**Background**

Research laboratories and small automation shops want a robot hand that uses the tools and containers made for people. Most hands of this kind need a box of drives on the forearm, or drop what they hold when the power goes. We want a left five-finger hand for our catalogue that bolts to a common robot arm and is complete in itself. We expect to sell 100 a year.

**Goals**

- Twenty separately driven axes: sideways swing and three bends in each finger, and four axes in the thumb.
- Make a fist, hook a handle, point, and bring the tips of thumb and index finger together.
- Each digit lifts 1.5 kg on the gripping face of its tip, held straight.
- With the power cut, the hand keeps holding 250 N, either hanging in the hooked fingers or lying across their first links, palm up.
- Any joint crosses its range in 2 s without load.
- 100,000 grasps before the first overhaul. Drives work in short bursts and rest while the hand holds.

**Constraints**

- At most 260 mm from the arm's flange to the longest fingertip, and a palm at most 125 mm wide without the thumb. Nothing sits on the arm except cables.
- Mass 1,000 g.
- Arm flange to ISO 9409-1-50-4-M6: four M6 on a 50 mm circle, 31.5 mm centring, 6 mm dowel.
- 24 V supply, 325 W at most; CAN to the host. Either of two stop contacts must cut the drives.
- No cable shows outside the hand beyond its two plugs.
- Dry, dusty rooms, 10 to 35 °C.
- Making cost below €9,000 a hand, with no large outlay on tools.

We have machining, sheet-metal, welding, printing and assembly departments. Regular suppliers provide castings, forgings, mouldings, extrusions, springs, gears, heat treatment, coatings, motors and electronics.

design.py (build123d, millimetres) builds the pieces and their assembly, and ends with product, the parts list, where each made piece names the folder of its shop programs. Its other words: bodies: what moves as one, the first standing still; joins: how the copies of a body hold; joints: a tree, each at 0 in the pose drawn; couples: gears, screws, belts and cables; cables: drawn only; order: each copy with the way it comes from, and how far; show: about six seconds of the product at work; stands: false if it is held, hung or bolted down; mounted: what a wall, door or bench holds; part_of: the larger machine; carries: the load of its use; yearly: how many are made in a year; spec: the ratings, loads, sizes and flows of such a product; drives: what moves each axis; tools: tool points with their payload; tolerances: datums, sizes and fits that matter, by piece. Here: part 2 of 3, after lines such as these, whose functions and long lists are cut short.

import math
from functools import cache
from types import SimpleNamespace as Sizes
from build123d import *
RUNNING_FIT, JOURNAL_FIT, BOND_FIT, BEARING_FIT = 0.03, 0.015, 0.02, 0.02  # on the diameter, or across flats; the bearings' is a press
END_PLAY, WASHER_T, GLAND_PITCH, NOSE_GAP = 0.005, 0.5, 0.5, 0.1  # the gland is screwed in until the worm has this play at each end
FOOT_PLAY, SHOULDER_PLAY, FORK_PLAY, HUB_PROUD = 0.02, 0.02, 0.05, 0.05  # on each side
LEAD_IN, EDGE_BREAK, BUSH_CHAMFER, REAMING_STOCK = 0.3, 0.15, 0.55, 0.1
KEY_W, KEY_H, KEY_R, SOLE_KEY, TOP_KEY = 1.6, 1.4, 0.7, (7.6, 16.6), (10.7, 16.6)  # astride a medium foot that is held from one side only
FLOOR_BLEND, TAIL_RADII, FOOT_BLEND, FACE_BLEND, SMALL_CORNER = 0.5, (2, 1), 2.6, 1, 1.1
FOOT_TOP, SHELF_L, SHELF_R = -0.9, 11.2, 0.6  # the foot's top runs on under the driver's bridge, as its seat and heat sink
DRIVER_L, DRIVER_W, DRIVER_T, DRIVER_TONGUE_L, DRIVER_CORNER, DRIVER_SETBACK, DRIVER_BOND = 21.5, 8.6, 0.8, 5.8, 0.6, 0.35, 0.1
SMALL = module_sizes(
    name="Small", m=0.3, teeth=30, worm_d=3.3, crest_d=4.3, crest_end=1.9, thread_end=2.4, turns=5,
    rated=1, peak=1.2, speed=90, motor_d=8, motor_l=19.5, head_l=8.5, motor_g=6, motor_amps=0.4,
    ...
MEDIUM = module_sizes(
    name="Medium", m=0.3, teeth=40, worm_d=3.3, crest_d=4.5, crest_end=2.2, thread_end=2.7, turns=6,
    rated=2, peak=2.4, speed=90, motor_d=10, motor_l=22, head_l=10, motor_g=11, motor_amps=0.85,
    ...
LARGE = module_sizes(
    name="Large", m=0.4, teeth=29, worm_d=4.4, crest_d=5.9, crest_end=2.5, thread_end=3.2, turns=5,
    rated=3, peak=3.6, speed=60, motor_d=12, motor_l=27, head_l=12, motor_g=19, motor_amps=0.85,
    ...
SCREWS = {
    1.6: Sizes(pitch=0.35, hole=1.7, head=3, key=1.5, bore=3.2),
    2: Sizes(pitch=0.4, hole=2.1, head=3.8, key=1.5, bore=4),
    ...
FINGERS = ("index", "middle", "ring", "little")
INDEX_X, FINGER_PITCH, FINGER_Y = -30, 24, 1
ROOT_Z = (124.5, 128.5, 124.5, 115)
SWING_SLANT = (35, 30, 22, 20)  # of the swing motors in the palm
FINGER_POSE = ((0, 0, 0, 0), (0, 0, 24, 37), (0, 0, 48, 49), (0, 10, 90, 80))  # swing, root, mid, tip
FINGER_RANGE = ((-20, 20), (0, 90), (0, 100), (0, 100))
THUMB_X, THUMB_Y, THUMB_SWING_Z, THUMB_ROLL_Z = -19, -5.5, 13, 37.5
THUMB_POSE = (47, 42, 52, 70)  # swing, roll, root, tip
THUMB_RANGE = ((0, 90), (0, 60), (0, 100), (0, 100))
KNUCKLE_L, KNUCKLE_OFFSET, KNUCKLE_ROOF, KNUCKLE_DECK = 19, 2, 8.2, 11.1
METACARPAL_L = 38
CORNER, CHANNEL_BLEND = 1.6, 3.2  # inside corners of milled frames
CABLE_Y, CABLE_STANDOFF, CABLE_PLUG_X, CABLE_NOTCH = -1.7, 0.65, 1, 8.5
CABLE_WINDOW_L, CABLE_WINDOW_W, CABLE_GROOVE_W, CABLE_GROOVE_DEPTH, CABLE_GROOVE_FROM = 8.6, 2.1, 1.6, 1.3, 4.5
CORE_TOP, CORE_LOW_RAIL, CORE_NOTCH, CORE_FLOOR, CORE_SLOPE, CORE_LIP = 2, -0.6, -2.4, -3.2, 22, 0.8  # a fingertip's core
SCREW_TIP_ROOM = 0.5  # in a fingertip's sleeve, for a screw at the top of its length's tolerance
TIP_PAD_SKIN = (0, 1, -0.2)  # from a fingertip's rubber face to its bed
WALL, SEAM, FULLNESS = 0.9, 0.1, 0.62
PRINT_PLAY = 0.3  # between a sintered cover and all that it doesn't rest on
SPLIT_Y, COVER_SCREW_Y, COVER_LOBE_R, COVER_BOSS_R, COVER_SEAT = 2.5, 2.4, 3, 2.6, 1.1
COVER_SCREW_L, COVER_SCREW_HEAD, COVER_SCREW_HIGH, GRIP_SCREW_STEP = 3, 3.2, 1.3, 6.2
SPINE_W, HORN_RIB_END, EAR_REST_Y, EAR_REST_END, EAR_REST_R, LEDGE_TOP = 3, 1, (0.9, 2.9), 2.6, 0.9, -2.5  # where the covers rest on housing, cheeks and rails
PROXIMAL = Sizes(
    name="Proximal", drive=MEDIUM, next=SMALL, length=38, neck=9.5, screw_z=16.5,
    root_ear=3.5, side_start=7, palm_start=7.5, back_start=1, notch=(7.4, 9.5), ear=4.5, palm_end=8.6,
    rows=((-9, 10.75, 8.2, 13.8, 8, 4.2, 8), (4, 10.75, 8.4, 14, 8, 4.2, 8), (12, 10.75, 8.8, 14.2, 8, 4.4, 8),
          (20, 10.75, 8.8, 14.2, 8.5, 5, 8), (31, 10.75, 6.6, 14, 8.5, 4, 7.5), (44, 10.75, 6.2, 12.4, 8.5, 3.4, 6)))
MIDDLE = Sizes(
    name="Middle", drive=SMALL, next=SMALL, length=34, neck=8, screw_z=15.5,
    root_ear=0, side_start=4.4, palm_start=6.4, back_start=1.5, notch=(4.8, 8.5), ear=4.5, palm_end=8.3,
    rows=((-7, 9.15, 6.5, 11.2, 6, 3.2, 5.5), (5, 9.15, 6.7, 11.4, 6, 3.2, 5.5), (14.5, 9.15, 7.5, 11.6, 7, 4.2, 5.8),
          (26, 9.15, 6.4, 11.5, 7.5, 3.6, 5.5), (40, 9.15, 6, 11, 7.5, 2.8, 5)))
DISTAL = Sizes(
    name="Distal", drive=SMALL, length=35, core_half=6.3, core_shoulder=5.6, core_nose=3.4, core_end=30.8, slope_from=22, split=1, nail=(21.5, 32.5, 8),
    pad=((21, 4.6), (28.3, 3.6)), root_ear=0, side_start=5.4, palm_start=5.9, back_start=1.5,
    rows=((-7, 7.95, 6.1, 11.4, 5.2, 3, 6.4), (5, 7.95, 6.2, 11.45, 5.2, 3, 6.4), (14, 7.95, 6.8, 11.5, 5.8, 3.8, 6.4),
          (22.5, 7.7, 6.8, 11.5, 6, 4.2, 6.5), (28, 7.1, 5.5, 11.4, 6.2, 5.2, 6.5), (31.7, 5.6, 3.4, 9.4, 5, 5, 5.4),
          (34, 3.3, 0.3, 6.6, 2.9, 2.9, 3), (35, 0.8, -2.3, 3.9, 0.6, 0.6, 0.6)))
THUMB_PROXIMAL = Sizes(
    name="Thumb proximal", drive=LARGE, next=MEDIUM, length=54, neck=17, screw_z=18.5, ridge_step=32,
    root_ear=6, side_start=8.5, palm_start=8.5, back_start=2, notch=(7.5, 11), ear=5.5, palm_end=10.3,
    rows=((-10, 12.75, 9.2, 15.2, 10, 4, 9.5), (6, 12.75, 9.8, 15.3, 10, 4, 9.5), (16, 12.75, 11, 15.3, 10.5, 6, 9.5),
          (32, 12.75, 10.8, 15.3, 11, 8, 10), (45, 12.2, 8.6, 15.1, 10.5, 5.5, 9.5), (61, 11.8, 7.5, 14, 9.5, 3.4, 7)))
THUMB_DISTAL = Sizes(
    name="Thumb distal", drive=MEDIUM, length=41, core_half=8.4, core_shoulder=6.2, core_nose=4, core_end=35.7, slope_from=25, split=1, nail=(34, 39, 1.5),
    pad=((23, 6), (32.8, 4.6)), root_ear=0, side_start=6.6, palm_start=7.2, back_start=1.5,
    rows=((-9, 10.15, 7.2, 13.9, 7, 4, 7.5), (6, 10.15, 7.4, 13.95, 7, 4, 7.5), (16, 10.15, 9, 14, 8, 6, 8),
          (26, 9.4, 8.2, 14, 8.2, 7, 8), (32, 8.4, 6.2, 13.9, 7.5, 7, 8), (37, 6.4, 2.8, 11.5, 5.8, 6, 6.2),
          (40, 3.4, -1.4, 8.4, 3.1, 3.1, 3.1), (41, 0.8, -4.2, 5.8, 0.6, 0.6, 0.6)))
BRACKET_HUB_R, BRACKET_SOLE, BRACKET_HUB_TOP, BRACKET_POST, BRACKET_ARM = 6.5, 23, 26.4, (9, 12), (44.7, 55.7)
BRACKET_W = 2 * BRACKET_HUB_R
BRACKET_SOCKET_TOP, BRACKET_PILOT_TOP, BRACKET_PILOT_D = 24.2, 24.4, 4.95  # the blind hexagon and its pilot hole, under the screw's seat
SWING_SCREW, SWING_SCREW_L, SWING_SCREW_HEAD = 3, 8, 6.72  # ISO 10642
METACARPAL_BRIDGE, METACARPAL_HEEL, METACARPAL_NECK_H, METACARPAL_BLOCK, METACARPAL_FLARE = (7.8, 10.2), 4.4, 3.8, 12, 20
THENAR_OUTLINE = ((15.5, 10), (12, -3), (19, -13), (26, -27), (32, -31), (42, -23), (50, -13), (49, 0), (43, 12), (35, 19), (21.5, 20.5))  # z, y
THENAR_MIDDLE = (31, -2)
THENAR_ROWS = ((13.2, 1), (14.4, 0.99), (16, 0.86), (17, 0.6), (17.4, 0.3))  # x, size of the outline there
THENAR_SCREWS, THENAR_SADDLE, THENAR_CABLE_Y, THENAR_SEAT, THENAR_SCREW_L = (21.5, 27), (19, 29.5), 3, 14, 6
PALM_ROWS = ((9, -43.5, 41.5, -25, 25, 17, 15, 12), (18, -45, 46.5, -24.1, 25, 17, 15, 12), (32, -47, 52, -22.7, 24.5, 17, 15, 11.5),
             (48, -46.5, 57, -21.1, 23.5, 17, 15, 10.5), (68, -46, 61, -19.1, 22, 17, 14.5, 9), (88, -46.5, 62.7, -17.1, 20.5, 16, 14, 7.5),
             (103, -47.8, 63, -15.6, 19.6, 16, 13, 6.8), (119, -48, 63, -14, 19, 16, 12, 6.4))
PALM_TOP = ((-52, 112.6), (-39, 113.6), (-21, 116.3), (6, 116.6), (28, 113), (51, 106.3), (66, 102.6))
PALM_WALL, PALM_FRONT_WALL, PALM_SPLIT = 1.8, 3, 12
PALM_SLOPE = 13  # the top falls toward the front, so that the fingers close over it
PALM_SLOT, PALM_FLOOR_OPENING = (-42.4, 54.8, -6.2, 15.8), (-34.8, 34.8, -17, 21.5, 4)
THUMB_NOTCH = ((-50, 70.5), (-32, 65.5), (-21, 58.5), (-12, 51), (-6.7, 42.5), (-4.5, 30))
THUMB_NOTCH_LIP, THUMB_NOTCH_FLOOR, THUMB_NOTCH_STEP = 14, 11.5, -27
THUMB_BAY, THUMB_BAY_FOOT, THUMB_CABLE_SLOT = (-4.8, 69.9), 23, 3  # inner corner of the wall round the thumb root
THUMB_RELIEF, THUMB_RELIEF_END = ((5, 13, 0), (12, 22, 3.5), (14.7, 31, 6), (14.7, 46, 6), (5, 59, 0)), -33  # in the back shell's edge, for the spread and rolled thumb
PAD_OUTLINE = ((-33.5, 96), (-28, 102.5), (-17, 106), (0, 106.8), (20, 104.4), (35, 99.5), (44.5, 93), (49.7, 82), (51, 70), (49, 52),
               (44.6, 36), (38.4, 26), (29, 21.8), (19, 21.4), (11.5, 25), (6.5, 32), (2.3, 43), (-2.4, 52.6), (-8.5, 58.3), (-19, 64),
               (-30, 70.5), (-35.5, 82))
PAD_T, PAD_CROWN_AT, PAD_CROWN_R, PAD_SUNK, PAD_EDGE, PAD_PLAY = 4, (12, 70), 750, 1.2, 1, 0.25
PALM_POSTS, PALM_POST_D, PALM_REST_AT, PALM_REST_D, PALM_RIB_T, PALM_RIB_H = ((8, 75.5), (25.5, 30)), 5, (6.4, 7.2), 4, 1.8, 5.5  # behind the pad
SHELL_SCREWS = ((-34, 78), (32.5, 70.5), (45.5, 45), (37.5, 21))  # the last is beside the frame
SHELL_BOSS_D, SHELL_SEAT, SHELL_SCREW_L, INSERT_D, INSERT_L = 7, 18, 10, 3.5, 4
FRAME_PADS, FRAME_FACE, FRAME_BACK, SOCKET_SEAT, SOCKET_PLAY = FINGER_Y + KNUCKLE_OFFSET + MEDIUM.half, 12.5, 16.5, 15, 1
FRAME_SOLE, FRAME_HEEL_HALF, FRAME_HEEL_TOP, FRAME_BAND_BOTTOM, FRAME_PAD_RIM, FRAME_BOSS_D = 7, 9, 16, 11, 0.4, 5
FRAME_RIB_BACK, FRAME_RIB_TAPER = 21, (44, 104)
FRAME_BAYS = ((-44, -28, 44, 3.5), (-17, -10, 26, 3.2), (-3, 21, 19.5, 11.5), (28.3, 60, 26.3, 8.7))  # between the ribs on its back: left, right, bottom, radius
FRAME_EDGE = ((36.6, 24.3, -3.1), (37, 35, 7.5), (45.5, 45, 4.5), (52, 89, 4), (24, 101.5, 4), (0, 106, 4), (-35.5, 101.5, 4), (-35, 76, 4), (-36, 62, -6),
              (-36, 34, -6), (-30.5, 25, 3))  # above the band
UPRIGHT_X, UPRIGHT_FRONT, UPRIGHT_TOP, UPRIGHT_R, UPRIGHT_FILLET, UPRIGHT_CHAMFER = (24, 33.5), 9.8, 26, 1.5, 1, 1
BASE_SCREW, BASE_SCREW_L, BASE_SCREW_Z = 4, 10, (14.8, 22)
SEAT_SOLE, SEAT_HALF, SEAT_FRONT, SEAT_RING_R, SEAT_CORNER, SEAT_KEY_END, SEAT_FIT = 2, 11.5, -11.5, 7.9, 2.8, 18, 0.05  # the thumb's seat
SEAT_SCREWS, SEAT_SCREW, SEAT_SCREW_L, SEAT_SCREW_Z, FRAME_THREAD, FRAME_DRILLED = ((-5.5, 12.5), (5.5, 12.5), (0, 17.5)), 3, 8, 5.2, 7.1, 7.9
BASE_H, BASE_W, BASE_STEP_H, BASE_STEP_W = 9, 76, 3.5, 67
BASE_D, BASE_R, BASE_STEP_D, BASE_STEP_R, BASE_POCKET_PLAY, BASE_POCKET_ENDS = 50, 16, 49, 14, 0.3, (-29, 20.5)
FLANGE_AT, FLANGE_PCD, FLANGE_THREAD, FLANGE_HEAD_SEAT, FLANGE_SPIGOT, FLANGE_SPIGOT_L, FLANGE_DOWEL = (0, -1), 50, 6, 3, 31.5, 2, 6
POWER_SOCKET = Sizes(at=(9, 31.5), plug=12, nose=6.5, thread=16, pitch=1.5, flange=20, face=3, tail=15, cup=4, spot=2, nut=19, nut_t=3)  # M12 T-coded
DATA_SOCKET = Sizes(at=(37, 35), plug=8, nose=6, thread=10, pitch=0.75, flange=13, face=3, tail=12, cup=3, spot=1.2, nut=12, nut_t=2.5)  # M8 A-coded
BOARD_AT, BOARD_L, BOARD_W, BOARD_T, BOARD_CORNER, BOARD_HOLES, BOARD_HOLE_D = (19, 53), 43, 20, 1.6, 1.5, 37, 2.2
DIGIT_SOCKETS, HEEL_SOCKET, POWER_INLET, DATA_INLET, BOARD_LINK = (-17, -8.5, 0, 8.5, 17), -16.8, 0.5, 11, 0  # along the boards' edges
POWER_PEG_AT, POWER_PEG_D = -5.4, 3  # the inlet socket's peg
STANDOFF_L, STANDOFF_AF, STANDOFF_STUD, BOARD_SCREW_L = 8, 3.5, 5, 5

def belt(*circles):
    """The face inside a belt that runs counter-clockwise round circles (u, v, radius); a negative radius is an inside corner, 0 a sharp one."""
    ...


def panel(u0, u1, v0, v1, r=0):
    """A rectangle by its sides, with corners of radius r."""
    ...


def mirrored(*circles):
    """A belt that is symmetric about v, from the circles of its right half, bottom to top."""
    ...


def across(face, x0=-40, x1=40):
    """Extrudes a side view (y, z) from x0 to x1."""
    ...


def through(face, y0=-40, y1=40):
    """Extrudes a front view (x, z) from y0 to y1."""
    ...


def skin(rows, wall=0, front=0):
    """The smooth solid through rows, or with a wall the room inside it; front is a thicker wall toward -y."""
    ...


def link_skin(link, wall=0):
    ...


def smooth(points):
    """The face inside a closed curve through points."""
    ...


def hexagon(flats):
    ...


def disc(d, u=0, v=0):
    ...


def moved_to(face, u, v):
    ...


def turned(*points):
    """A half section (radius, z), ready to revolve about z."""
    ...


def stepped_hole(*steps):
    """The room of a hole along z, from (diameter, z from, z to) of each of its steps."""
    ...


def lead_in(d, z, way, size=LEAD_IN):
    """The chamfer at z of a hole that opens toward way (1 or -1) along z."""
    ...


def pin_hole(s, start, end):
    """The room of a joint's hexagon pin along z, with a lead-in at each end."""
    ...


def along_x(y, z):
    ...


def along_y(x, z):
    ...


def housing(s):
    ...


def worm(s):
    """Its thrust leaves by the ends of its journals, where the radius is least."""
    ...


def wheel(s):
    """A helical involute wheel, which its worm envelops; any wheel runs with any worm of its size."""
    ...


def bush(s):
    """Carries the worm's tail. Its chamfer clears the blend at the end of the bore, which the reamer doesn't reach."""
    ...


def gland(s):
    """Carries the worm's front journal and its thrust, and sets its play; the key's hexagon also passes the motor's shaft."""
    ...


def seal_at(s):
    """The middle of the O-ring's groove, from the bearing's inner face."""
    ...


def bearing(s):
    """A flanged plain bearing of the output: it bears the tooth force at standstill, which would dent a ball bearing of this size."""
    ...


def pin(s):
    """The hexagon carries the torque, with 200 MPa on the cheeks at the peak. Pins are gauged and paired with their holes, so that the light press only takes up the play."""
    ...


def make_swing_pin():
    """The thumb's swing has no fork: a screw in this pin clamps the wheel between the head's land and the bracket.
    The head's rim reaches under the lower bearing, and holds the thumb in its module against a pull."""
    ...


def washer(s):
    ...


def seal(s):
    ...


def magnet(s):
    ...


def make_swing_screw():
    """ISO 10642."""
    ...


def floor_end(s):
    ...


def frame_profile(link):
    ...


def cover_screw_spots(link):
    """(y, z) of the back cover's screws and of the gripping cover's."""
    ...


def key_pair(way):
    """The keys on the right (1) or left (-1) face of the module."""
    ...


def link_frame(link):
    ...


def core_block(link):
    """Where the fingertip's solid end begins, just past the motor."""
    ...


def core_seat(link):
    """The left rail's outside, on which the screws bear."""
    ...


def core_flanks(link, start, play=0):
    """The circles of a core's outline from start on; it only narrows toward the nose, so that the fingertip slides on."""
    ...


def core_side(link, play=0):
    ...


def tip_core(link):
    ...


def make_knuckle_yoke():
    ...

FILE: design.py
def bracket_front(sole=BRACKET_SOLE, seat=MEDIUM.half):
    """A C: the hub on the swing pin, the post behind the roll fork, and the arm that takes the roll module's foot."""
    inner, outer = BRACKET_POST
    low, high = BRACKET_ARM
    r = CORNER
    return belt((-BRACKET_HUB_R, sole, 0), (outer, sole, 0), (outer - 2 * r, high - 2 * r, 2 * r), (seat, high, 0), (seat, low, 0),
                (inner - r, low - r, -r), (inner - r, BRACKET_HUB_TOP + r, -r), (-BRACKET_HUB_R, BRACKET_HUB_TOP, 0))


def bracket_plan():
    return belt((0, 0, BRACKET_HUB_R), (BRACKET_POST[1] + 1, -BRACKET_W / 2, 0), (BRACKET_POST[1] + 1, BRACKET_W / 2, 0))


def make_thumb_bracket():
    s = MEDIUM
    with BuildPart() as bracket:
        add(through(bracket_front()))
        extrude(bracket_plan(), BRACKET_ARM[1], mode=Mode.INTERSECT)
        add(stepped_hole((2 * BRACKET_HUB_R, THUMB_SWING_Z + LARGE.hub, BRACKET_SOLE)))  # lifts the arm over the swing module's screws
        add(key_pair(1).moved(Pos(0, 0, THUMB_ROLL_Z)))
        add(pin_hole(LARGE, THUMB_SWING_Z + LARGE.hub, BRACKET_SOCKET_TOP)[:2], mode=Mode.SUBTRACT)
        add(stepped_hole((BRACKET_PILOT_D, BRACKET_SOLE, BRACKET_PILOT_TOP), (SCREWS[SWING_SCREW].hole, BRACKET_PILOT_TOP, BRACKET_HUB_TOP)), mode=Mode.SUBTRACT)
        add(lead_in(SWING_SCREW, BRACKET_HUB_TOP, 1, (SWING_SCREW_HEAD - SWING_SCREW) / 2), mode=Mode.SUBTRACT)
        with Locations(*(along_x(s.foot_y, THUMB_ROLL_Z + z) for z in s.foot_holes)):
            Cylinder(s.screw / 2, 4 * BRACKET_POST[1], mode=Mode.SUBTRACT)
    return bracket.part


def metacarpal_plan():
    """A hook round the roll module, flaring into the fork of the thumb's root joint."""
    s, big, r = MEDIUM, LARGE, SMALL_CORNER
    inner, outer = METACARPAL_BRIDGE
    heel, end, wide = METACARPAL_HEEL, METACARPAL_L + big.cheek_r, 2 * CORNER
    return belt((CORNER - outer, CORNER - s.fork, CORNER), (heel, -s.fork, 0), (heel, -s.gap, 0), (r - inner, r - s.gap, -r), (r - inner, s.gap - r, -r), (heel, s.gap, 0),
                (heel + wide, s.fork + 1, -wide), (big.fork - wide, METACARPAL_FLARE, wide), (big.fork, end, 0), (big.gap, end, 0),
                (big.gap - wide, METACARPAL_FLARE + 1, -wide), (0, METACARPAL_BLOCK + wide, -wide), (wide - big.gap, METACARPAL_FLARE + 1, -wide), (-big.gap, end, 0),
                (-big.fork, end, 0), (wide - big.fork, METACARPAL_FLARE, wide), (-wide - outer, s.fork, -wide))


def metacarpal_side():
    s, high, wide = MEDIUM, LARGE.cheek_r, 4 * CORNER
    return mirrored((METACARPAL_NECK_H, -s.fork - 1, 0), (METACARPAL_NECK_H + wide, s.fork, -wide), (high - wide, METACARPAL_FLARE - 2, wide), (0, METACARPAL_L, high))


def make_thumb_metacarpal():
    with BuildPart() as link:
        add(through(metacarpal_plan()))
        add(across(metacarpal_side()), mode=Mode.INTERSECT)
        add(pin_hole(MEDIUM, -MEDIUM.fork, METACARPAL_FLARE)[:2], mode=Mode.SUBTRACT)
        with Locations(along_x(0, METACARPAL_L)):
            add(pin_hole(LARGE, -LARGE.fork, LARGE.fork), mode=Mode.SUBTRACT)
        with Locations(*(along_x(0, z) for z in THENAR_SCREWS)):
            add(stepped_hole((MEDIUM.screw, 0, 2 * LARGE.fork)), mode=Mode.SUBTRACT)
    return link.part


# ================================================================ Covers of the digits
def cover_side(link):
    """What a link's covers keep, seen along its joint: cut back where the neighbours fold in, with an ear over each cheek."""
    far, r = 25, 1.5
    if link.root_ear:
        start = [(-far, link.palm_start, 0), (-link.root_ear - r - 0.5, link.palm_start - r, -r), (0, 0, link.root_ear), (link.root_ear + r + 1, link.back_start - r, -r)]
    else:
        start = [(-far, link.palm_start, 0), (-4.5, link.palm_start, 0), (-3, link.side_start, 0), (4, link.side_start, 0), (6.5, link.back_start, 0)]
    if not hasattr(link, "next"):
        return belt(*start, (far, link.back_start, 0), (far, 2 * link.length, 0), (-far, 2 * link.length, 0))
    joint, back = link.length, link.next.crown
    return belt(*start, (far, link.back_start, 0), (far, joint - 2, 0), (back - r, joint + 0.6, 0), (1, joint + 0.3, link.ear),
                (1 - link.ear - r, joint - link.palm_end + r, -r), (-far, joint - link.palm_end, 0))


def seam_side(link, gap):
    """The back cover's side of the seam, which winds round both covers' screws and rises over the ears."""
    far = 25
    if not hasattr(link, "next"):
        start, end, high = link.nail  # the gripping side wraps the fingertip
        return belt((far, -far, 0), (far, end + far, 0), (high, end, 0), (link.split + 4 * CORNER, start, 4 * CORNER), (link.split, -far, 0))
    low, high, lobe, rise, r = SPLIT_Y + gap, link.ear + 1.5 + gap, COVER_LOBE_R - gap, link.length - link.palm_end, 1 + gap
    root = max(low, link.root_ear + WALL + gap)
    lead = [(root, link.root_ear, 0), (low, 2 * link.root_ear + 1, 0)] if link.root_ear else []
    return belt((far, -far, 0), (far, 2 * link.length, 0), (high, 2 * link.length, 0), (high, rise + 3, 0), (*cover_screw_spots(link)[1], -COVER_LOBE_R - gap),
                (COVER_SCREW_Y, link.screw_z, lobe), (low - r, link.screw_z - lobe - r - 0.5, -r), *reversed(lead), (root if lead else low, -far, 0))


def tongue_plan(s, play=0):
    """The back cover's tongue over the worm's tail."""
    half = s.hub - LEAD_IN + play
    return panel(-half, half, -s.tail - play, 3 * s.tail, 0.6 * half)


def cover_screw_hole(s):
    """The left screw clamps a cover's boss to the rail. The right one is tight on the frame's ridge, and its head is a peg in the cover's wall."""
    seat, play = s.fork + COVER_SEAT, 2 * PRINT_PLAY
    return stepped_hole((COVER_SCREW_HEAD + play, -20, -seat), (SMALL.screw + play, -seat, 0), (SCREWS[SMALL.screw].head + play, 0, 20))


def grip_cover(link):
    """It lies solid on the frame's floor and rails, and its ears shut the joints' pins in. Its right wall is smooth, and passes the cable."""
    s, spot, end = link.drive, cover_screw_spots(link)[1], link.length - link.palm_end - WALL
    left = lambda face, x: across(face, -20, -x)
    with BuildPart() as ledges:
        ledge = panel(-20, LEDGE_TOP, floor_end(s) + FOOT_BLEND, end)
        add([across(ledge, s.half + WALL, 20), left(ledge, s.half + WALL)])
        add(across(frame_profile(link)), mode=Mode.SUBTRACT)
    with BuildPart() as cover:
        add(link_skin(link))
        with BuildPart(mode=Mode.SUBTRACT):
            add(link_skin(link, WALL))
            add([through(panel(-20, 20, link.notch[1] + 0.5, end), -20, s.sole - s.floor_t), ledges.part], mode=Mode.SUBTRACT)
            for start, fork in ((spot[1], s.fork), (link.length - link.neck + 2 * PRINT_PLAY, link.next.fork)):  # a rib from the screw to the ear, along rail and cheek
                add(left(panel(*EAR_REST_Y, start, link.length + EAR_REST_END, EAR_REST_R), fork + PRINT_PLAY), mode=Mode.SUBTRACT)
            add(left(disc(2 * COVER_BOSS_R, *spot), s.fork), mode=Mode.SUBTRACT)
        add(across(cover_side(link)), mode=Mode.INTERSECT)
        add(across(seam_side(link, -PRINT_PLAY / 2)), mode=Mode.SUBTRACT)
        add(through(panel(-link.notch[0], link.notch[0], -10, link.notch[1], 2)), mode=Mode.SUBTRACT)
        with Locations(along_x(*spot)):
            add(cover_screw_hole(s), mode=Mode.SUBTRACT)
    return cover.part


def back_trim(link):
    with BuildPart() as kept:
        add(across(cover_side(link)))
        add(through(tongue_plan(link.drive), link.drive.centres))
        add(across(seam_side(link, PRINT_PLAY / 2)), mode=Mode.INTERSECT)
    return kept.part


def spine(s):
    """The rib by which a back cover and its tongue lie on the housing."""
    return through(panel(-SPINE_W / 2, SPINE_W / 2, -2 * s.tail, s.face - LEAD_IN), s.crown)


def back_cover(link):
    s, following = link.drive, link.next
    with BuildPart() as ribs:  # the horns beside the next link's tongue stand on the cheeks, clear of the turning bearings
        side, inner = panel(0, 20, link.length - link.palm_end, link.length - HORN_RIB_END), following.gap + PRINT_PLAY
        add([across(side, inner, following.fork), across(side, -following.fork, -inner)])
        add(link_skin(link, WALL / 2), mode=Mode.INTERSECT)
        add(across(frame_profile(link)), mode=Mode.SUBTRACT)
    with BuildPart() as cover:
        add(link_skin(link))
        with BuildPart(mode=Mode.SUBTRACT):
            add(link_skin(link, WALL))
            boss = belt((COVER_SCREW_Y, link.screw_z, COVER_BOSS_R), (s.crown, link.screw_z, COVER_BOSS_R))
            add([across(boss, -20, -s.fork), spine(s)], mode=Mode.SUBTRACT)
        add(back_trim(link), mode=Mode.INTERSECT)
        add(ribs.part)
        add(through(moved_to(tongue_plan(following, 2 * PRINT_PLAY + FORK_PLAY), 0, link.length)), mode=Mode.SUBTRACT)
        with Locations(along_x(COVER_SCREW_Y, link.screw_z)):
            add(cover_screw_hole(s), mode=Mode.SUBTRACT)
    return cover.part


def tip_room(link):
    """The room in a fingertip: hollow round the module, and under it a sleeve that shuts the core's nose in. The core lies on its floor, and is clear of all else."""
    with BuildPart() as bed:
        add(through(belt(*core_flanks(link, 0, PRINT_PLAY))))
        add(across(core_side(link, PRINT_PLAY)), mode=Mode.INTERSECT)
    with BuildPart() as room:
        add(link_skin(link, WALL))
        add([across(panel(-20, 20, core_block(link), 2 * link.length)), across(panel(-20, CORE_LOW_RAIL - PRINT_PLAY, -20, link.length))], mode=Mode.SUBTRACT)
        add(bed.part)
    return room.part


def tip_pad_plan(link):
    return belt(*((0, z, r) for z, r in link.pad))


def tip_pad_bed(link):
    return link_skin(link).moved(Pos(TIP_PAD_SKIN))


def tip_pad_room(link):
    with BuildPart() as room:
        add(through(tip_pad_plan(link), -20, CORE_TOP))
        add(tip_pad_bed(link), mode=Mode.SUBTRACT)
    return room.part


def tip_pad(link):
    """The rubber face of a fingertip, flush with its cover and of the same colour."""
    with BuildPart() as pad:
        add(link_skin(link))
        add(tip_pad_room(link), mode=Mode.INTERSECT)
    return pad.part


def tip_grip(link):
    s = link.drive
    with BuildPart() as cover:
        add(link_skin(link))
        add(tip_pad_room(link), mode=Mode.SUBTRACT)
        add(tip_room(link), mode=Mode.SUBTRACT)
        add(across(cover_side(link)), mode=Mode.INTERSECT)
        add(across(seam_side(link, 0)), mode=Mode.SUBTRACT)
        with Locations(*(along_x(s.foot_y, z) for z in s.foot_holes)):  # the heads of the core's two screws lock the sleeve on
            add(stepped_hole((SCREWS[s.screw].head + 2 * PRINT_PLAY, -20, -s.half), (s.screw + 2 * PRINT_PLAY, -s.half, link.core_half + SCREW_TIP_ROOM)), mode=Mode.SUBTRACT)
        r = CABLE_GROOVE_W / 2
        add(across(belt((link.split - r, 0, r + 2 * SEAM), (link.split - r, CABLE_NOTCH, r + 2 * SEAM)), 0), mode=Mode.SUBTRACT)
    return cover.part


def tip_back(link):
    with BuildPart() as cover:
        add(link_skin(link))
        add(tip_room(link), mode=Mode.SUBTRACT)
        add(back_trim(link), mode=Mode.INTERSECT)
    return cover.part


def make_thumb_root_shell():
    """Solid, since a grasp bears on its lobe; its saddle lies on the whole width of the metacarpal's cheek."""
    z0, y0 = THENAR_MIDDLE
    outline = lambda x, size: Wire([Edge.make_spline([Vector(x, y0 + (y - y0) * size, z0 + (z - z0) * size) for z, y in THENAR_OUTLINE], periodic=True)])
    rim, r = THENAR_ROWS[0][0], CABLE_GROOVE_W / 2
    with BuildPart() as shell:
        add(Solid.make_loft([outline(*row) for row in THENAR_ROWS]))
        add(across(panel(-LARGE.cheek_r, LARGE.cheek_r, *THENAR_SADDLE, SMALL_CORNER), LARGE.fork, rim))
        add(across(panel(THENAR_CABLE_Y - r, THENAR_CABLE_Y + r, 0, METACARPAL_L), 0, LARGE.fork + CABLE_GROOVE_W), mode=Mode.SUBTRACT)
        with Locations(*(along_x(0, z) for z in THENAR_SCREWS)):
            add(stepped_hole((SCREWS[2].hole + SEAM, 0, THENAR_SEAT), (SCREWS[2].bore + SEAM, THENAR_SEAT, 20)), mode=Mode.SUBTRACT)
    return shell.part


# ================================================================ Palm
def below_knuckles(drop=0):
    """Under the arch of the palm's top, which is level behind the seam and falls in front of it."""
    arch = Edge.make_spline([Vector(x, PALM_SPLIT, z - drop) for x, z in reversed(PALM_TOP)])
    left, right = arch.position_at(1), arch.position_at(0)
    face = Face(Wire([arch, *Wire.make_polygon([left, (left.X, PALM_SPLIT, 0), (right.X, PALM_SPLIT, 0), right], close=False).edges()]))
    return Solid.extrude(face, (0, 50, 0)) + Solid.extrude(face, Vector(0, -1, -math.tan(math.radians(PALM_SLOPE))) * 50)


@cache
def palm_room():
    with BuildPart() as room:
        add(skin(PALM_ROWS, PALM_WALL, PALM_FRONT_WALL))
        add(below_knuckles(PALM_WALL), mode=Mode.INTERSECT)
        add(across(panel(-40, 40, 0, BASE_H + PALM_WALL), -70, 70), mode=Mode.SUBTRACT)
    return room.part


def palm_openings():
    """The slot for the four knuckles, and the opening over the base."""
    left, right, front, back = PALM_SLOT
    return [Solid.extrude(panel(left, right, front, back, 2).moved(Pos(0, 0, 98)), (0, 0, 30)),
            Solid.extrude(panel(*PALM_FLOOR_OPENING), (0, 0, BASE_H + PALM_WALL + SEAM))]


def pad_place():
    """The pad's bed, in the palm's leaning front; its x and y are the palm's x and z."""
    (z0, _, _, y0, *_), (z1, _, _, y1, *_) = PALM_ROWS[0], PALM_ROWS[-1]
    lean = (y1 - y0) / (z1 - z0)
    return Pos(0, y0 - lean * z0 + PAD_SUNK, 0) * Rot(90 - math.degrees(math.atan(lean)), 0, 0)


def pad_outline(grow=0):
    curve = smooth(PAD_OUTLINE[::-1]).edge()
    steps = [k / 60 for k in range(60)]
    return smooth([curve.position_at(t) + curve.tangent_at(t).cross(Vector(0, 0, grow)) for t in steps])


def make_palm_pad():
    with BuildPart() as pad:
        extrude(pad_outline(), 2 * PAD_T)
        with Locations((*PAD_CROWN_AT, PAD_T - PAD_CROWN_R)):
            Sphere(PAD_CROWN_R, rotation=(90, 0, 0), mode=Mode.INTERSECT)
        fillet(pad.faces().filter_by(GeomType.SPHERE).edges(), PAD_EDGE)
    return pad.part


def thumb_notch():
    arch = Edge.make_spline([Vector(p) for p in reversed(THUMB_NOTCH)], [Vector(0, 1), Vector(-1, 0.2)])
    (left, top), (right, side) = THUMB_NOTCH[0], THUMB_NOTCH[-1]
    corners = [(left, top), (left, THUMB_NOTCH_FLOOR), (THUMB_NOTCH_STEP - 3, THUMB_NOTCH_FLOOR), (THUMB_NOTCH_STEP, THUMB_NOTCH_LIP), (right - 2, THUMB_NOTCH_LIP), (right, THUMB_NOTCH_LIP + 2), (right, side)]
    return Face(Wire([arch, *Wire.make_polygon(corners, close=False).edges()]))


def palm_rests():
    """Where the palm's front stands on the swing modules' housings."""
    return [((p := (swing_seat(i) * Pos(0, *PALM_REST_AT)).position).X, p.Z) for i in range(len(FINGERS))]


def palm_columns():
    """(place, diameter, end) of all that the palm's front stands on: the screws' bosses, the posts and the rests."""
    return [*((at, SHELL_BOSS_D, FRAME_FACE) for at in SHELL_SCREWS), *((at, PALM_POST_D, FRAME_FACE) for at in PALM_POSTS),
            *((at, PALM_REST_D, FRAME_PADS - 2 * MEDIUM.half) for at in palm_rests())]


def palm_ribs():
    """They run behind the pad from column to column, and to the wall of the thumb's bay."""
    (left, right, low, _), (upper, lower), (index, middle, ring, little) = SHELL_SCREWS, PALM_POSTS, palm_rests()
    x, z = (edge + PALM_WALL / 2 for edge in THUMB_BAY)
    runs = ((left, index, middle, ring, little, right, low, lower, (x, low[1])), (index, (THUMB_X, z), middle, upper, ring, right, upper, lower), (right, (x, BOARD_AT[1])))
    depth = PALM_FRONT_WALL - PAD_SUNK + PALM_RIB_H
    return [Solid.extrude(belt((*a, PALM_RIB_T / 2), (*b, PALM_RIB_T / 2)), (0, 0, -depth)).moved(pad_place()) for run in runs for a, b in zip(run, run[1:])]


def bay_wall(left):
    """It closes the thumb's bay off from the boards, and stands on the frame."""
    x, z = THUMB_BAY
    return belt((x, THUMB_BAY_FOOT, 0), (x + PALM_WALL, THUMB_BAY_FOOT, 0), (x - 3, z - 3, 3 + PALM_WALL), (left, z + PALM_WALL, 0), (left, z, 0), (x - 3, z - 3, -3))


def make_palm_shell():
    with BuildPart() as shell:
        add(skin(PALM_ROWS))
        add(below_knuckles(), mode=Mode.INTERSECT)
        with BuildPart(mode=Mode.SUBTRACT):
            add(palm_room())
            add(through(bay_wall(-60)), mode=Mode.SUBTRACT)
            add(palm_ribs(), mode=Mode.SUBTRACT)
            add([stepped_hole((d, -40, end)).moved(along_y(*at)) for at, d, end in palm_columns()], mode=Mode.SUBTRACT)
        add(through(panel(-70, 70, 0, 130), PALM_SPLIT), mode=Mode.SUBTRACT)
        add([stepped_hole((d, PALM_SPLIT, end)).moved(along_y(*at)) for at, d, end in palm_columns() if end > PALM_SPLIT])
        add(through(bay_wall(THUMB_RELIEF_END), PALM_SPLIT, FRAME_FACE))
        add(palm_openings(), mode=Mode.SUBTRACT)
        add(through(thumb_notch()), mode=Mode.SUBTRACT)
        r = THUMB_CABLE_SLOT / 2
        extrude(belt((THUMB_X, THUMB_Y, r), (THUMB_X, FRAME_BACK, r)).moved(Pos(0, 0, THUMB_BAY[1] - 1)), PALM_WALL + 2, mode=Mode.SUBTRACT)
        with Locations(*(along_y(*at) for at in SHELL_SCREWS)):
            add(stepped_hole((INSERT_D, FRAME_FACE - INSERT_L - 2, FRAME_FACE)), mode=Mode.SUBTRACT)
        extrude(pad_outline(PAD_PLAY).moved(pad_place()), 5, mode=Mode.SUBTRACT)
    return shell.part


def make_back_shell():
    with BuildPart() as shell:
        add(skin(PALM_ROWS))
        add(below_knuckles(), mode=Mode.INTERSECT)
        with BuildPart(mode=Mode.SUBTRACT):
            add(palm_room())
            for at, face in zip(SHELL_SCREWS, (FRAME_BACK, FRAME_BACK, FRAME_BACK, FRAME_FACE)):
                add(stepped_hole((SHELL_BOSS_D + 0.5, face, 30)).moved(along_y(*at)), mode=Mode.SUBTRACT)
            for socket in (POWER_SOCKET, DATA_SOCKET):
                with Locations(along_y(*socket.at)):
                    add(stepped_hole((socket.flange + SOCKET_PLAY + 2 * WALL + 0.6, FRAME_BACK + 0.5, 30)), mode=Mode.SUBTRACT)
        add(through(panel(-70, 70, 0, 130), -40, PALM_SPLIT + SEAM), mode=Mode.SUBTRACT)
        add(palm_openings(), mode=Mode.SUBTRACT)
        add(across(belt(*THUMB_RELIEF), -70, THUMB_RELIEF_END), mode=Mode.SUBTRACT)
        with Locations(*(along_y(*at) for at in SHELL_SCREWS)):
            add(stepped_hole((SCREWS[2.5].hole + 0.3, 0, SHELL_SEAT), (SCREWS[2.5].bore + 0.3, SHELL_SEAT, 30)), mode=Mode.SUBTRACT)
        for socket in (POWER_SOCKET, DATA_SOCKET):
            with Locations(along_y(*socket.at)):
                add(stepped_hole((socket.flange + SOCKET_PLAY, 0, 30)), mode=Mode.SUBTRACT)
        for way in (1, -1):  # the base's screws are reached from outside
            add(through(belt(*((way * sum(UPRIGHT_X) / 2, z, SCREWS[BASE_SCREW].bore / 2) for z in BASE_SCREW_Z)), FRAME_BACK), mode=Mode.SUBTRACT)
    return shell.part


def swing_seat(i):
    """The frame of finger i's swing module: its output along -y, its motor slanting down toward the little finger."""
    return Pos(INDEX_X + i * FINGER_PITCH, FINGER_Y + KNUCKLE_OFFSET, ROOT_Z[i] - KNUCKLE_L) * Rot(0, 180 - SWING_SLANT[i], 0) * Rot(0, 0, -90)


def swing_holes(i):
    return [((p := (swing_seat(i) * Pos(0, MEDIUM.foot_y, z)).position).X, p.Z) for z in MEDIUM.foot_holes]


def board_holes():
    return [(BOARD_AT[0] + way * BOARD_HOLES / 2, BOARD_AT[1]) for way in (-1, 1)]


def on_swing_seat(i, face):
    """A side view of finger i's swing module, as it lies in the palm's front view."""
    placed = face.moved(Plane.XZ.location.inverse() * swing_seat(i) * Plane.YZ.location)
    return placed.moved(Pos(0, 0, -placed.center().Z))


def frame_pads():
    rim = KEY_W + FRAME_PAD_RIM
    pad = panel(MEDIUM.sole - rim, FOOT_TOP + rim, SOLE_KEY[0] - FRAME_PAD_RIM, SOLE_KEY[1] + FRAME_PAD_RIM, KEY_R + FRAME_PAD_RIM)
    return [on_swing_seat(i, pad) for i in range(len(FINGERS))]


def frame_outline():
    """The heel that carries the thumb's seat, the band that is screwed to the base's uprights, and the plate."""
    r, band = CORNER, UPRIGHT_X[1]
    foot = [(FRAME_HEEL_HALF, FRAME_SOLE, 0), (FRAME_HEEL_HALF + r, FRAME_BAND_BOTTOM - r, -r), (band, FRAME_BAND_BOTTOM, 0)]
    return belt(*((-x, z, r) for x, z, r in reversed(foot)), *foot, *FRAME_EDGE)


def frame_side():
    """The ribs on the back run out toward the knuckles."""
    start, end = FRAME_RIB_TAPER
    return belt((0, 0, 0), (FRAME_RIB_BACK, 0, 0), (FRAME_RIB_BACK, start, 0), (FRAME_BACK, end, 0), (FRAME_BACK, 130, 0), (0, 130, 0))


def frame_bays():
    return [panel(left, right, bottom, max(ROOT_Z) - KNUCKLE_L + r, r) for left, right, bottom, r in FRAME_BAYS]


def frame_rebates():
    """The frame is centred between the uprights, and stops on their tops."""
    inner, r = UPRIGHT_X[0] - FORK_PLAY, CORNER
    return [panel(*sorted((way * inner, way * (UPRIGHT_X[1] + 5))), FRAME_SOLE - r, UPRIGHT_TOP, r) for way in (1, -1)]


def frame_islands():
    """What stands proud of the palm frame's plate: the heel, a pad for each swing module, and the boards' bosses."""
    heel = panel(-FRAME_HEEL_HALF, FRAME_HEEL_HALF, FRAME_SOLE, FRAME_HEEL_TOP)
    return [heel, *frame_pads(), *(disc(FRAME_BOSS_D, *at) for at in board_holes())]


def base_screw_spots():
    return [(way * sum(UPRIGHT_X) / 2, z) for way in (-1, 1) for z in BASE_SCREW_Z]


def make_palm_frame():
    with BuildPart() as frame:
        add(through(frame_outline(), FRAME_FACE, FRAME_RIB_BACK))
        add(across(frame_side(), -70, 70), mode=Mode.INTERSECT)
        add([through(bay, FRAME_BACK) for bay in frame_bays()], mode=Mode.SUBTRACT)
        add([through(rebate, 0, FRAME_BACK) for rebate in frame_rebates()], mode=Mode.SUBTRACT)
        add([through(island, FRAME_PADS, FRAME_FACE) for island in frame_islands()])
        with Locations(*(swing_seat(i) for i in range(len(FINGERS)))):
            add(key_pair(-1))
        with Locations(*(along_y(*at) for at in [*(hole for i in range(4) for hole in swing_holes(i)), *board_holes()])):
            Cylinder(MEDIUM.screw / 2, 60, mode=Mode.SUBTRACT)
        with Locations(*(along_y(*at) for at in SHELL_SCREWS[:-1])):
            Cylinder(SCREWS[2.5].hole / 2 + SEAM, 60, mode=Mode.SUBTRACT)
        with Locations(*(along_y(*at) for at in base_screw_spots())):
            Cylinder(SCREWS[BASE_SCREW].hole / 2, 60, mode=Mode.SUBTRACT)
        for socket in (POWER_SOCKET, DATA_SOCKET):
            with Locations(along_y(*socket.at)):
                add(stepped_hole((socket.thread + 2 * SEAM, 0, SOCKET_SEAT), (socket.flange + SOCKET_PLAY, SOCKET_SEAT, 30)), mode=Mode.SUBTRACT)
        with Locations(*((x, y, FRAME_SOLE) for x, y in SEAT_SCREWS)):
            add(stepped_hole((SEAT_SCREW, 0, FRAME_THREAD), (SEAT_SCREW - SCREWS[SEAT_SCREW].pitch, FRAME_THREAD, FRAME_DRILLED)), mode=Mode.SUBTRACT)
    return frame.part


def thumb_swing_seat():
    """The frame of the thumb's swing module: its output along -z, its motor across the heel."""
    return Pos(THUMB_X, THUMB_Y, THUMB_SWING_Z) * Rot(0, 90, 0)


def thumb_swing_holes():
    return [(THUMB_X + z, THUMB_Y + LARGE.foot_y) for z in LARGE.foot_holes]


def seat_tongue(play=0):
    """The circles round the part of the thumb's seat that lies under the frame's heel."""
    r, inside = SEAT_CORNER, SEAT_CORNER + 2 * BASE_POCKET_PLAY
    return [(SEAT_HALF - r, FRAME_RIB_BACK - r, r + play), (r - SEAT_HALF, FRAME_RIB_BACK - r, r + play), (-SEAT_HALF - inside, THUMB_Y + LARGE.crown - SEAM + inside, play - inside)]


def seat_plan():
    r = SEAT_CORNER
    return belt((THUMB_X, THUMB_Y, SEAT_RING_R), (SEAT_HALF - r, SEAT_FRONT + r, r), *seat_tongue(), (THUMB_X - SEAT_RING_R + r, THUMB_Y + LARGE.crown - SEAM - r, r))


def seat_pad():
    r = SEAT_CORNER
    return mirrored((SEAT_HALF, FRAME_PADS, 0), (SEAT_HALF - r, FRAME_RIB_BACK - r, r))


def seat_keys():
    """The two cheeks between which the frame's heel sits."""
    return [panel(*sorted((way * (FRAME_HEEL_HALF + FORK_PLAY), way * SEAT_HALF)), FRAME_PADS, SEAT_KEY_END) for way in (1, -1)]

def make_thumb_seat():
    """It hangs under the frame's heel and carries the thumb's swing module, so that the hand comes off its base whole."""
    bed, screw = THUMB_SWING_Z - LARGE.half, SCREWS[SEAT_SCREW]
    with BuildPart() as seat:
        extrude(seat_plan().moved(Pos(0, 0, SEAT_SOLE)), bed - SEAT_SOLE)
        extrude(seat_pad().moved(Pos(0, 0, bed)), FRAME_SOLE - bed)
        for key in seat_keys():
            extrude(key.moved(Pos(0, 0, FRAME_SOLE)), BASE_H - FRAME_SOLE)
        chamfer(seat.edges().group_by(Axis.Z)[-1], LEAD_IN)
        with Locations((THUMB_X, THUMB_Y)):  # the swing module's lower flange is a pilot in this bore, which takes its torque with the screws
            add([stepped_hole((LARGE.flange_d + SEAT_FIT, 0, bed)), lead_in(LARGE.flange_d + SEAT_FIT, bed, 1, EDGE_BREAK)], mode=Mode.SUBTRACT)
        with Locations(*thumb_swing_holes()):
            Cylinder(LARGE.screw / 2, 3 * BASE_H, mode=Mode.SUBTRACT)
        with Locations(*SEAT_SCREWS):
            add(stepped_hole((screw.bore, 0, SEAT_SCREW_Z), (screw.hole, SEAT_SCREW_Z, BASE_H)), mode=Mode.SUBTRACT)
    return seat.part


def base_pocket():
    """The room for the thumb's seat and swing module."""
    play, (left, right) = BASE_POCKET_PLAY, BASE_POCKET_ENDS
    r, back = SEAT_CORNER + play, THUMB_Y + LARGE.crown - SEAM + play
    return belt((THUMB_X, THUMB_Y, SEAT_RING_R + play), (right - r, SEAT_FRONT - play + r, r), (right - r, back - r, r), (SEAT_HALF + play + r, back + r, -r),
                *seat_tongue(play), (left + r, back - r, r))


def uprights():
    return [panel(*sorted(way * x for x in UPRIGHT_X), UPRIGHT_FRONT, FRAME_BACK, UPRIGHT_R) for way in (1, -1)]


def flange_holes():
    """The four bolts, and the dowel."""
    x, y = FLANGE_AT
    return [(x + place.position.X, y + place.position.Y) for place in PolarLocations(FLANGE_PCD / 2, 4, 45)], (x + FLANGE_PCD / 2, y)


def base_gate():
    """The counterbore nearest the swing module is opened into the pocket, where only a knife edge would part them."""
    r = SEAT_CORNER + BASE_POCKET_PLAY
    return belt((THUMB_X, THUMB_Y, r), (*min(flange_holes()[0], key=sum), r))


def make_base():
    (bolts, dowel), bolt, spigot = flange_holes(), SCREWS[FLANGE_THREAD], (FLANGE_SPIGOT - BOND_FIT) / 2
    with BuildPart() as base:
        extrude(panel(-BASE_STEP_W / 2, BASE_STEP_W / 2, -BASE_STEP_D / 2, BASE_STEP_D / 2, BASE_STEP_R), BASE_STEP_H)
        extrude(panel(-BASE_W / 2, BASE_W / 2, -BASE_D / 2, BASE_D / 2, BASE_R).moved(Pos(0, 0, BASE_STEP_H)), BASE_H - BASE_STEP_H)
        for upright in uprights():
            extrude(upright.moved(Pos(0, 0, BASE_H)), UPRIGHT_TOP - BASE_H)
        deck = base.faces().filter_by(Axis.Z).group_by(Axis.Z)[-2][0]
        fillet([edge for wire in deck.inner_wires() for edge in wire.edges()], UPRIGHT_FILLET)
        chamfer(base.edges().group_by(Axis.Z)[-1], UPRIGHT_CHAMFER)
        extrude(base_pocket().moved(Pos(0, 0, SEAT_SOLE - BASE_POCKET_PLAY)), BASE_H, mode=Mode.SUBTRACT)
        extrude(base_gate().moved(Pos(0, 0, FLANGE_HEAD_SEAT)), BASE_H, mode=Mode.SUBTRACT)
        with Locations(FLANGE_AT):
            add(Solid.revolve(turned((0, -FLANGE_SPIGOT_L), (spigot - LEAD_IN, -FLANGE_SPIGOT_L), (spigot, LEAD_IN - FLANGE_SPIGOT_L), (spigot, 0), (0, 0)), 360, Axis.Z))
        with Locations(*bolts):
            add(stepped_hole((bolt.hole, 0, FLANGE_HEAD_SEAT), (bolt.bore, FLANGE_HEAD_SEAT, 2 * BASE_H)), mode=Mode.SUBTRACT)
        with Locations(dowel):
            add([stepped_hole((FLANGE_DOWEL, 0, BASE_H)), lead_in(FLANGE_DOWEL, 0, -1)], mode=Mode.SUBTRACT)
        with Locations(*(along_y(*at) for at in base_screw_spots())):
            add(stepped_hole((BASE_SCREW, UPRIGHT_FRONT, FRAME_BACK)), mode=Mode.SUBTRACT)
    return base.part


def palm_board_outline():
    return panel(-BOARD_L / 2, BOARD_L / 2, -BOARD_W / 2, BOARD_W / 2, BOARD_CORNER)


def palm_board():
    with BuildPart() as board:
        extrude(palm_board_outline(), BOARD_T)
        with GridLocations(BOARD_HOLES, 0, 2, 1):
            Hole(BOARD_HOLE_D / 2)
    return board.part


# Bought parts of the palm
def make_standoff():
    with BuildPart() as standoff:
        extrude(hexagon(STANDOFF_AF), STANDOFF_L)
        add(stepped_hole((MEDIUM.screw, -STANDOFF_STUD, 0)))
        add(stepped_hole((MEDIUM.screw, STANDOFF_L - BOARD_SCREW_L, STANDOFF_L)), mode=Mode.SUBTRACT)
    return standoff.part


def make_insert():
    with BuildPart() as insert:
        add(stepped_hole((INSERT_D, -INSERT_L, 0)))
        Cylinder(LARGE.screw / 2, 3 * INSERT_L, mode=Mode.SUBTRACT)
    return insert.part


def panel_socket(s):
    """A circular connector with four pins, a coding key, and solder cups behind."""
    top, mouth = s.face + s.nose, s.plug - 2.5
    with BuildPart() as socket:
        add(stepped_hole((s.thread, -s.tail, 0), (s.flange, 0, s.face), (s.plug, s.face, top)))
        chamfer(socket.faces().sort_by(Axis.Z)[-1].edges(), 0.4)
        add(stepped_hole((mouth, s.face, top)), mode=Mode.SUBTRACT)
        with Locations((0, mouth / 2, s.face + s.nose / 2 - 0.5)):
            Box(1, 1.2, s.nose)
        with GridLocations(2 * s.spot, 2 * s.spot, 2, 2):
            add(stepped_hole((1.6, -s.tail - s.cup, -s.tail + 1), (1, -s.tail + 1, top - 1)))
    return socket.part


def socket_nut(s):
    with BuildPart() as nut:
        extrude(hexagon(s.nut), s.nut_t)
        Cylinder(s.thread / 2, 3 * s.nut_t, mode=Mode.SUBTRACT)
    return nut.part


# ================================================================ The pieces of each size
def make_small_housing():
    return housing(SMALL)


def make_small_worm():
    return worm(SMALL)


def make_small_wheel():
    return wheel(SMALL)


def make_small_bush():
    return bush(SMALL)


def make_small_gland():
    return gland(SMALL)


def make_small_bearing():
    return bearing(SMALL)


def make_small_pin():
    return pin(SMALL)


def make_medium_housing():
    return housing(MEDIUM)


def make_medium_worm():
    return worm(MEDIUM)


def make_medium_wheel():
    return wheel(MEDIUM)


def make_medium_bush():
    return bush(MEDIUM)


def make_medium_gland():
    return gland(MEDIUM)


def make_medium_bearing():
    return bearing(MEDIUM)


def make_medium_pin():
    return pin(MEDIUM)


def make_large_housing():
    return housing(LARGE)


def make_large_worm():
    return worm(LARGE)


def make_large_wheel():
    return wheel(LARGE)


def make_large_bush():
    return bush(LARGE)


def make_large_gland():
    return gland(LARGE)


def make_large_bearing():
    return bearing(LARGE)


def make_large_pin():
    return pin(LARGE)


def make_proximal_frame():
    return link_frame(PROXIMAL)


def make_proximal_grip():
    return grip_cover(PROXIMAL)


def make_proximal_back():
    return back_cover(PROXIMAL)


def make_middle_frame():
    return link_frame(MIDDLE)


def make_middle_grip():
    return grip_cover(MIDDLE)


def make_middle_back():
    return back_cover(MIDDLE)


def make_thumb_proximal_frame():
    return link_frame(THUMB_PROXIMAL)


def make_thumb_proximal_grip():
    return grip_cover(THUMB_PROXIMAL)


def make_thumb_proximal_back():
    return back_cover(THUMB_PROXIMAL)


def make_distal_core():
    return tip_core(DISTAL)


def make_distal_grip():
    return tip_grip(DISTAL)


def make_distal_pad():
    return tip_pad(DISTAL)


def make_distal_back():
    return tip_back(DISTAL)


def make_thumb_distal_core():
    return tip_core(THUMB_DISTAL)


def make_thumb_distal_grip():
    return tip_grip(THUMB_DISTAL)


def make_thumb_distal_pad():
    return tip_pad(THUMB_DISTAL)


def make_thumb_distal_back():
    return tip_back(THUMB_DISTAL)


def make_power_board():
    with BuildPart() as board:
        add(palm_board())
        with Locations((POWER_INLET, POWER_PEG_AT)):
            Hole(POWER_PEG_D / 2)
    return board.part


def make_control_board():
    return palm_board()


# ================================================================ Where everything stands
PALM = Pos(0, 0, FLANGE_SPIGOT_L)  # the palm's sizes count from the base's face, under which the spigot stands


def axis(name, size, box, hub, on, moves, rides, way, pose, limits):
    """One driven axis. box and hub are the frames of its module's housing and wheel; rides: the housing is on the moving link."""
    seen = (hub.inverse() * box * Pos(0, 1, 0)).position - (hub.inverse() * box).position
    sense = round(way.dot(box.x_axis.direction))
    return Sizes(name=name, size=size, box=box, hub=hub, on=on, moves=moves, box_on=moves if rides else on, hub_on=on if rides else moves, way=way,
                 range=[limit - pose for limit in limits], ratio=size.teeth * sense * (1 if rides else -1),
                 worm=box * Pos(0, size.centres, 0) * Rot(0, 0, size.teeth * math.degrees(math.atan2(seen.Z, seen.Y)) - 90), pin=hub * Plane.YZ.location)


def flexion(name, link, parent, distance, on, moves, pose, limits):
    hub = parent * Pos(0, 0, distance)
    return axis(name, link.drive, hub * Rot(pose, 0, 0), hub, on, moves, True, hub.x_axis.direction, pose, limits)


def finger(i):
    name, pose = FINGERS[i], FINGER_POSE[i]
    knuckle = PALM * Pos(INDEX_X + i * FINGER_PITCH, FINGER_Y, ROOT_Z[i] - KNUCKLE_L) * Rot(0, pose[0], 0)
    swing = axis(f"{name} swing", MEDIUM, PALM * swing_seat(i), knuckle * Pos(0, KNUCKLE_OFFSET, 0) * Rot(0, 180, -90), "palm", f"{name} knuckle", False, Vector(0, 1, 0), pose[0], FINGER_RANGE[0])
    root = flexion(f"{name} root", PROXIMAL, knuckle, KNUCKLE_L, swing.moves, f"{name} proximal", pose[1], FINGER_RANGE[1])
    mid = flexion(f"{name} mid", MIDDLE, root.box, PROXIMAL.length, root.moves, f"{name} middle", pose[2], FINGER_RANGE[2])
    tip = flexion(f"{name} tip", DISTAL, mid.box, MIDDLE.length, mid.moves, f"{name} distal", pose[3], FINGER_RANGE[3])
    return Sizes(name=name, knuckle=knuckle, swing=swing, root=root, mid=mid, tip=tip)


def thumb():
    bracket = PALM * Pos(THUMB_X, THUMB_Y, 0) * Rot(0, 0, THUMB_POSE[0])
    swing = axis("thumb swing", LARGE, PALM * thumb_swing_seat(), bracket * Pos(0, 0, THUMB_SWING_Z) * Rot(0, 90, 0) * Rot(90, 0, 0), "palm", "thumb bracket", False, Vector(0, 0, 1), THUMB_POSE[0], THUMB_RANGE[0])
    swing.pin = bracket * Pos(0, 0, THUMB_SWING_Z - LARGE.hub)
    seat = bracket * Pos(0, 0, THUMB_ROLL_Z)
    roll = axis("thumb roll", MEDIUM, seat, seat * Rot(THUMB_POSE[1], 0, 0), swing.moves, "thumb metacarpal", False, seat.x_axis.direction, THUMB_POSE[1], THUMB_RANGE[1])
    metacarpal = roll.hub * Plane(origin=(0, 0, 0), x_dir=(0, 1, 0), z_dir=(-1, 0, 0)).location
    root = flexion("thumb root", THUMB_PROXIMAL, metacarpal, METACARPAL_L, roll.moves, "thumb proximal", THUMB_POSE[2], THUMB_RANGE[2])
    tip = flexion("thumb tip", THUMB_DISTAL, root.box, THUMB_PROXIMAL.length, root.moves, "thumb distal", THUMB_POSE[3], THUMB_RANGE[3])
    return Sizes(name="thumb", bracket=bracket, metacarpal=metacarpal, swing=swing, roll=roll, root=root, tip=tip)


HAND, THUMB = [finger(i) for i in range(4)], thumb()
AXES = [*(a for f in HAND for a in (f.swing, f.root, f.mid, f.tip)), THUMB.swing, THUMB.roll, THUMB.root, THUMB.tip]
LINKS = [*((a, link) for f in HAND for a, link in ((f.root, PROXIMAL), (f.mid, MIDDLE), (f.tip, DISTAL))), (THUMB.root, THUMB_PROXIMAL), (THUMB.tip, THUMB_DISTAL)]
FRAMED = [(a, link) for a, link in LINKS if hasattr(link, "next")]
CONTROL_BOARD = PALM * along_y(*BOARD_AT) * Pos(0, 0, FRAME_PADS) * Rot(180, 0, 0)
POWER_BOARD = CONTROL_BOARD * Pos(0, 0, BOARD_T + STANDOFF_L)
FLIP = Rot(180, 0, 0)


def of_size(s):
    return [a for a in AXES if a.size is s]


def on_worm_axis(s, z, *turns):
    """Places at z along the worm, at its front end, or with FLIP at its tail."""
    return [a.box * Pos(0, s.centres, 0) * turn * Pos(0, 0, z) for a in of_size(s) for turn in turns or [Location()]]


def bearing_places(s, z=0):
    return [a.box * Plane.YZ.location * turn * Pos(0, 0, s.shoulder + SHOULDER_PLAY + z) for a in of_size(s) for turn in (FLIP, Location())]


def forked(s):
    """The axes whose pins end in the two cheeks of a fork."""
    return [a for a in of_size(s) if a is not THUMB.swing]


def foot_screw_places(s):
    """In a link the screws come from the left rail; in the palm and on the thumb's bracket they bear on the foot itself."""
    places = []
    for a in of_size(s):
        link = next((link for b, link in LINKS if b is a), None)
        seat = -(s.screw_seat if hasattr(link, "next") else core_seat(link)) if link else s.half if a.box_on == "palm" and s is MEDIUM else -s.half
        places += [a.box * along_x(s.foot_y, z) * Pos(0, 0, seat) * (FLIP if seat < 0 else Location()) for z in s.foot_holes]
    return places


def cover_screw_places(turn, seat):
    return [a.box * along_x(*spot) * turn * Pos(0, 0, link.drive.fork + seat) for a, link in FRAMED for spot in cover_screw_spots(link)]


def driver_place(a):
    return a.box * Pos(0, FOOT_TOP + DRIVER_BOND, a.size.driver_z) * Plane(origin=(0, 0, 0), x_dir=(-1, 0, 0), z_dir=(0, 1, 0)).location


def socket_place(socket):
    return PALM * along_y(*socket.at) * Pos(0, 0, SOCKET_SEAT)


def each(piece, places):
    return [place * piece for place in places]


if __name__ == "__main__":
    assembly = Compound(children=[
        PALM * make_base(),  # Base-1
        PALM * make_palm_frame(),  # Palm frame-1
        PALM * make_thumb_seat(),  # Thumb seat-1
        PALM * make_palm_shell(),  # Palm shell-1
        PALM * make_back_shell(),  # Back shell-1
        PALM * pad_place() * make_palm_pad(),  # Palm pad-1
        *each(make_knuckle_yoke(), [f.knuckle for f in HAND]),  # Knuckle yoke
        *each(make_proximal_frame(), [f.root.box for f in HAND]),  # Proximal frame
        *each(make_proximal_grip(), [f.root.box for f in HAND]),  # Proximal grip
        *each(make_proximal_back(), [f.root.box for f in HAND]),  # Proximal back
        *each(make_middle_frame(), [f.mid.box for f in HAND]),  # Middle frame
        *each(make_middle_grip(), [f.mid.box for f in HAND]),  # Middle grip
        *each(make_middle_back(), [f.mid.box for f in HAND]),  # Middle back
        *each(make_distal_core(), [f.tip.box for f in HAND]),  # Distal core
        *each(make_distal_grip(), [f.tip.box for f in HAND]),  # Distal grip
        *each(make_distal_pad(), [f.tip.box for f in HAND]),  # Distal pad
        *each(make_distal_back(), [f.tip.box for f in HAND]),  # Distal back
        THUMB.bracket * make_thumb_bracket(),  # Thumb bracket-1
        THUMB.swing.pin * make_swing_pin(),  # Swing pin-1
        THUMB.bracket * Pos(0, 0, BRACKET_HUB_TOP) * make_swing_screw(),  # Swing screw-1
        THUMB.metacarpal * make_thumb_metacarpal(),  # Thumb metacarpal-1
        THUMB.metacarpal * make_thumb_root_shell(),  # Thumb root shell-1
        THUMB.root.box * make_thumb_proximal_frame(),  # Thumb proximal frame-1
        THUMB.root.box * make_thumb_proximal_grip(),  # Thumb proximal grip-1
        THUMB.root.box * make_thumb_proximal_back(),  # Thumb proximal back-1
        THUMB.tip.box * make_thumb_distal_core(),  # Thumb distal core-1
        THUMB.tip.box * make_thumb_distal_grip(),  # Thumb distal grip-1
        THUMB.tip.box * make_thumb_distal_pad(),  # Thumb distal pad-1
        THUMB.tip.box * make_thumb_distal_back(),  # Thumb distal back-1
        *each(make_small_housing(), [a.box for a in of_size(SMALL)]),  # Small housing
        *each(make_small_worm(), [a.worm for a in of_size(SMALL)]),  # Small worm
        *each(make_small_bush(), on_worm_axis(SMALL, SMALL.bush_start, FLIP)),  # Small bush
        *each(make_small_gland(), on_worm_axis(SMALL, SMALL.bush_start)),  # Small gland
        *each(washer(SMALL), on_worm_axis(SMALL, SMALL.floor - WASHER_T, FLIP, Location())),  # Small washer
        *each(make_small_wheel(), [a.hub * Plane.YZ.location for a in of_size(SMALL)]),  # Small wheel
        *each(make_small_pin(), [a.pin for a in forked(SMALL)]),  # Small pin
        *each(make_small_bearing(), bearing_places(SMALL)),  # Small bearing
        *each(seal(SMALL), bearing_places(SMALL, seal_at(SMALL))),  # Small seal
        *each(magnet(SMALL), [a.hub * Plane.YZ.location * Pos(0, 0, SMALL.wheel_w / 2) for a in of_size(SMALL)]),  # Small magnet
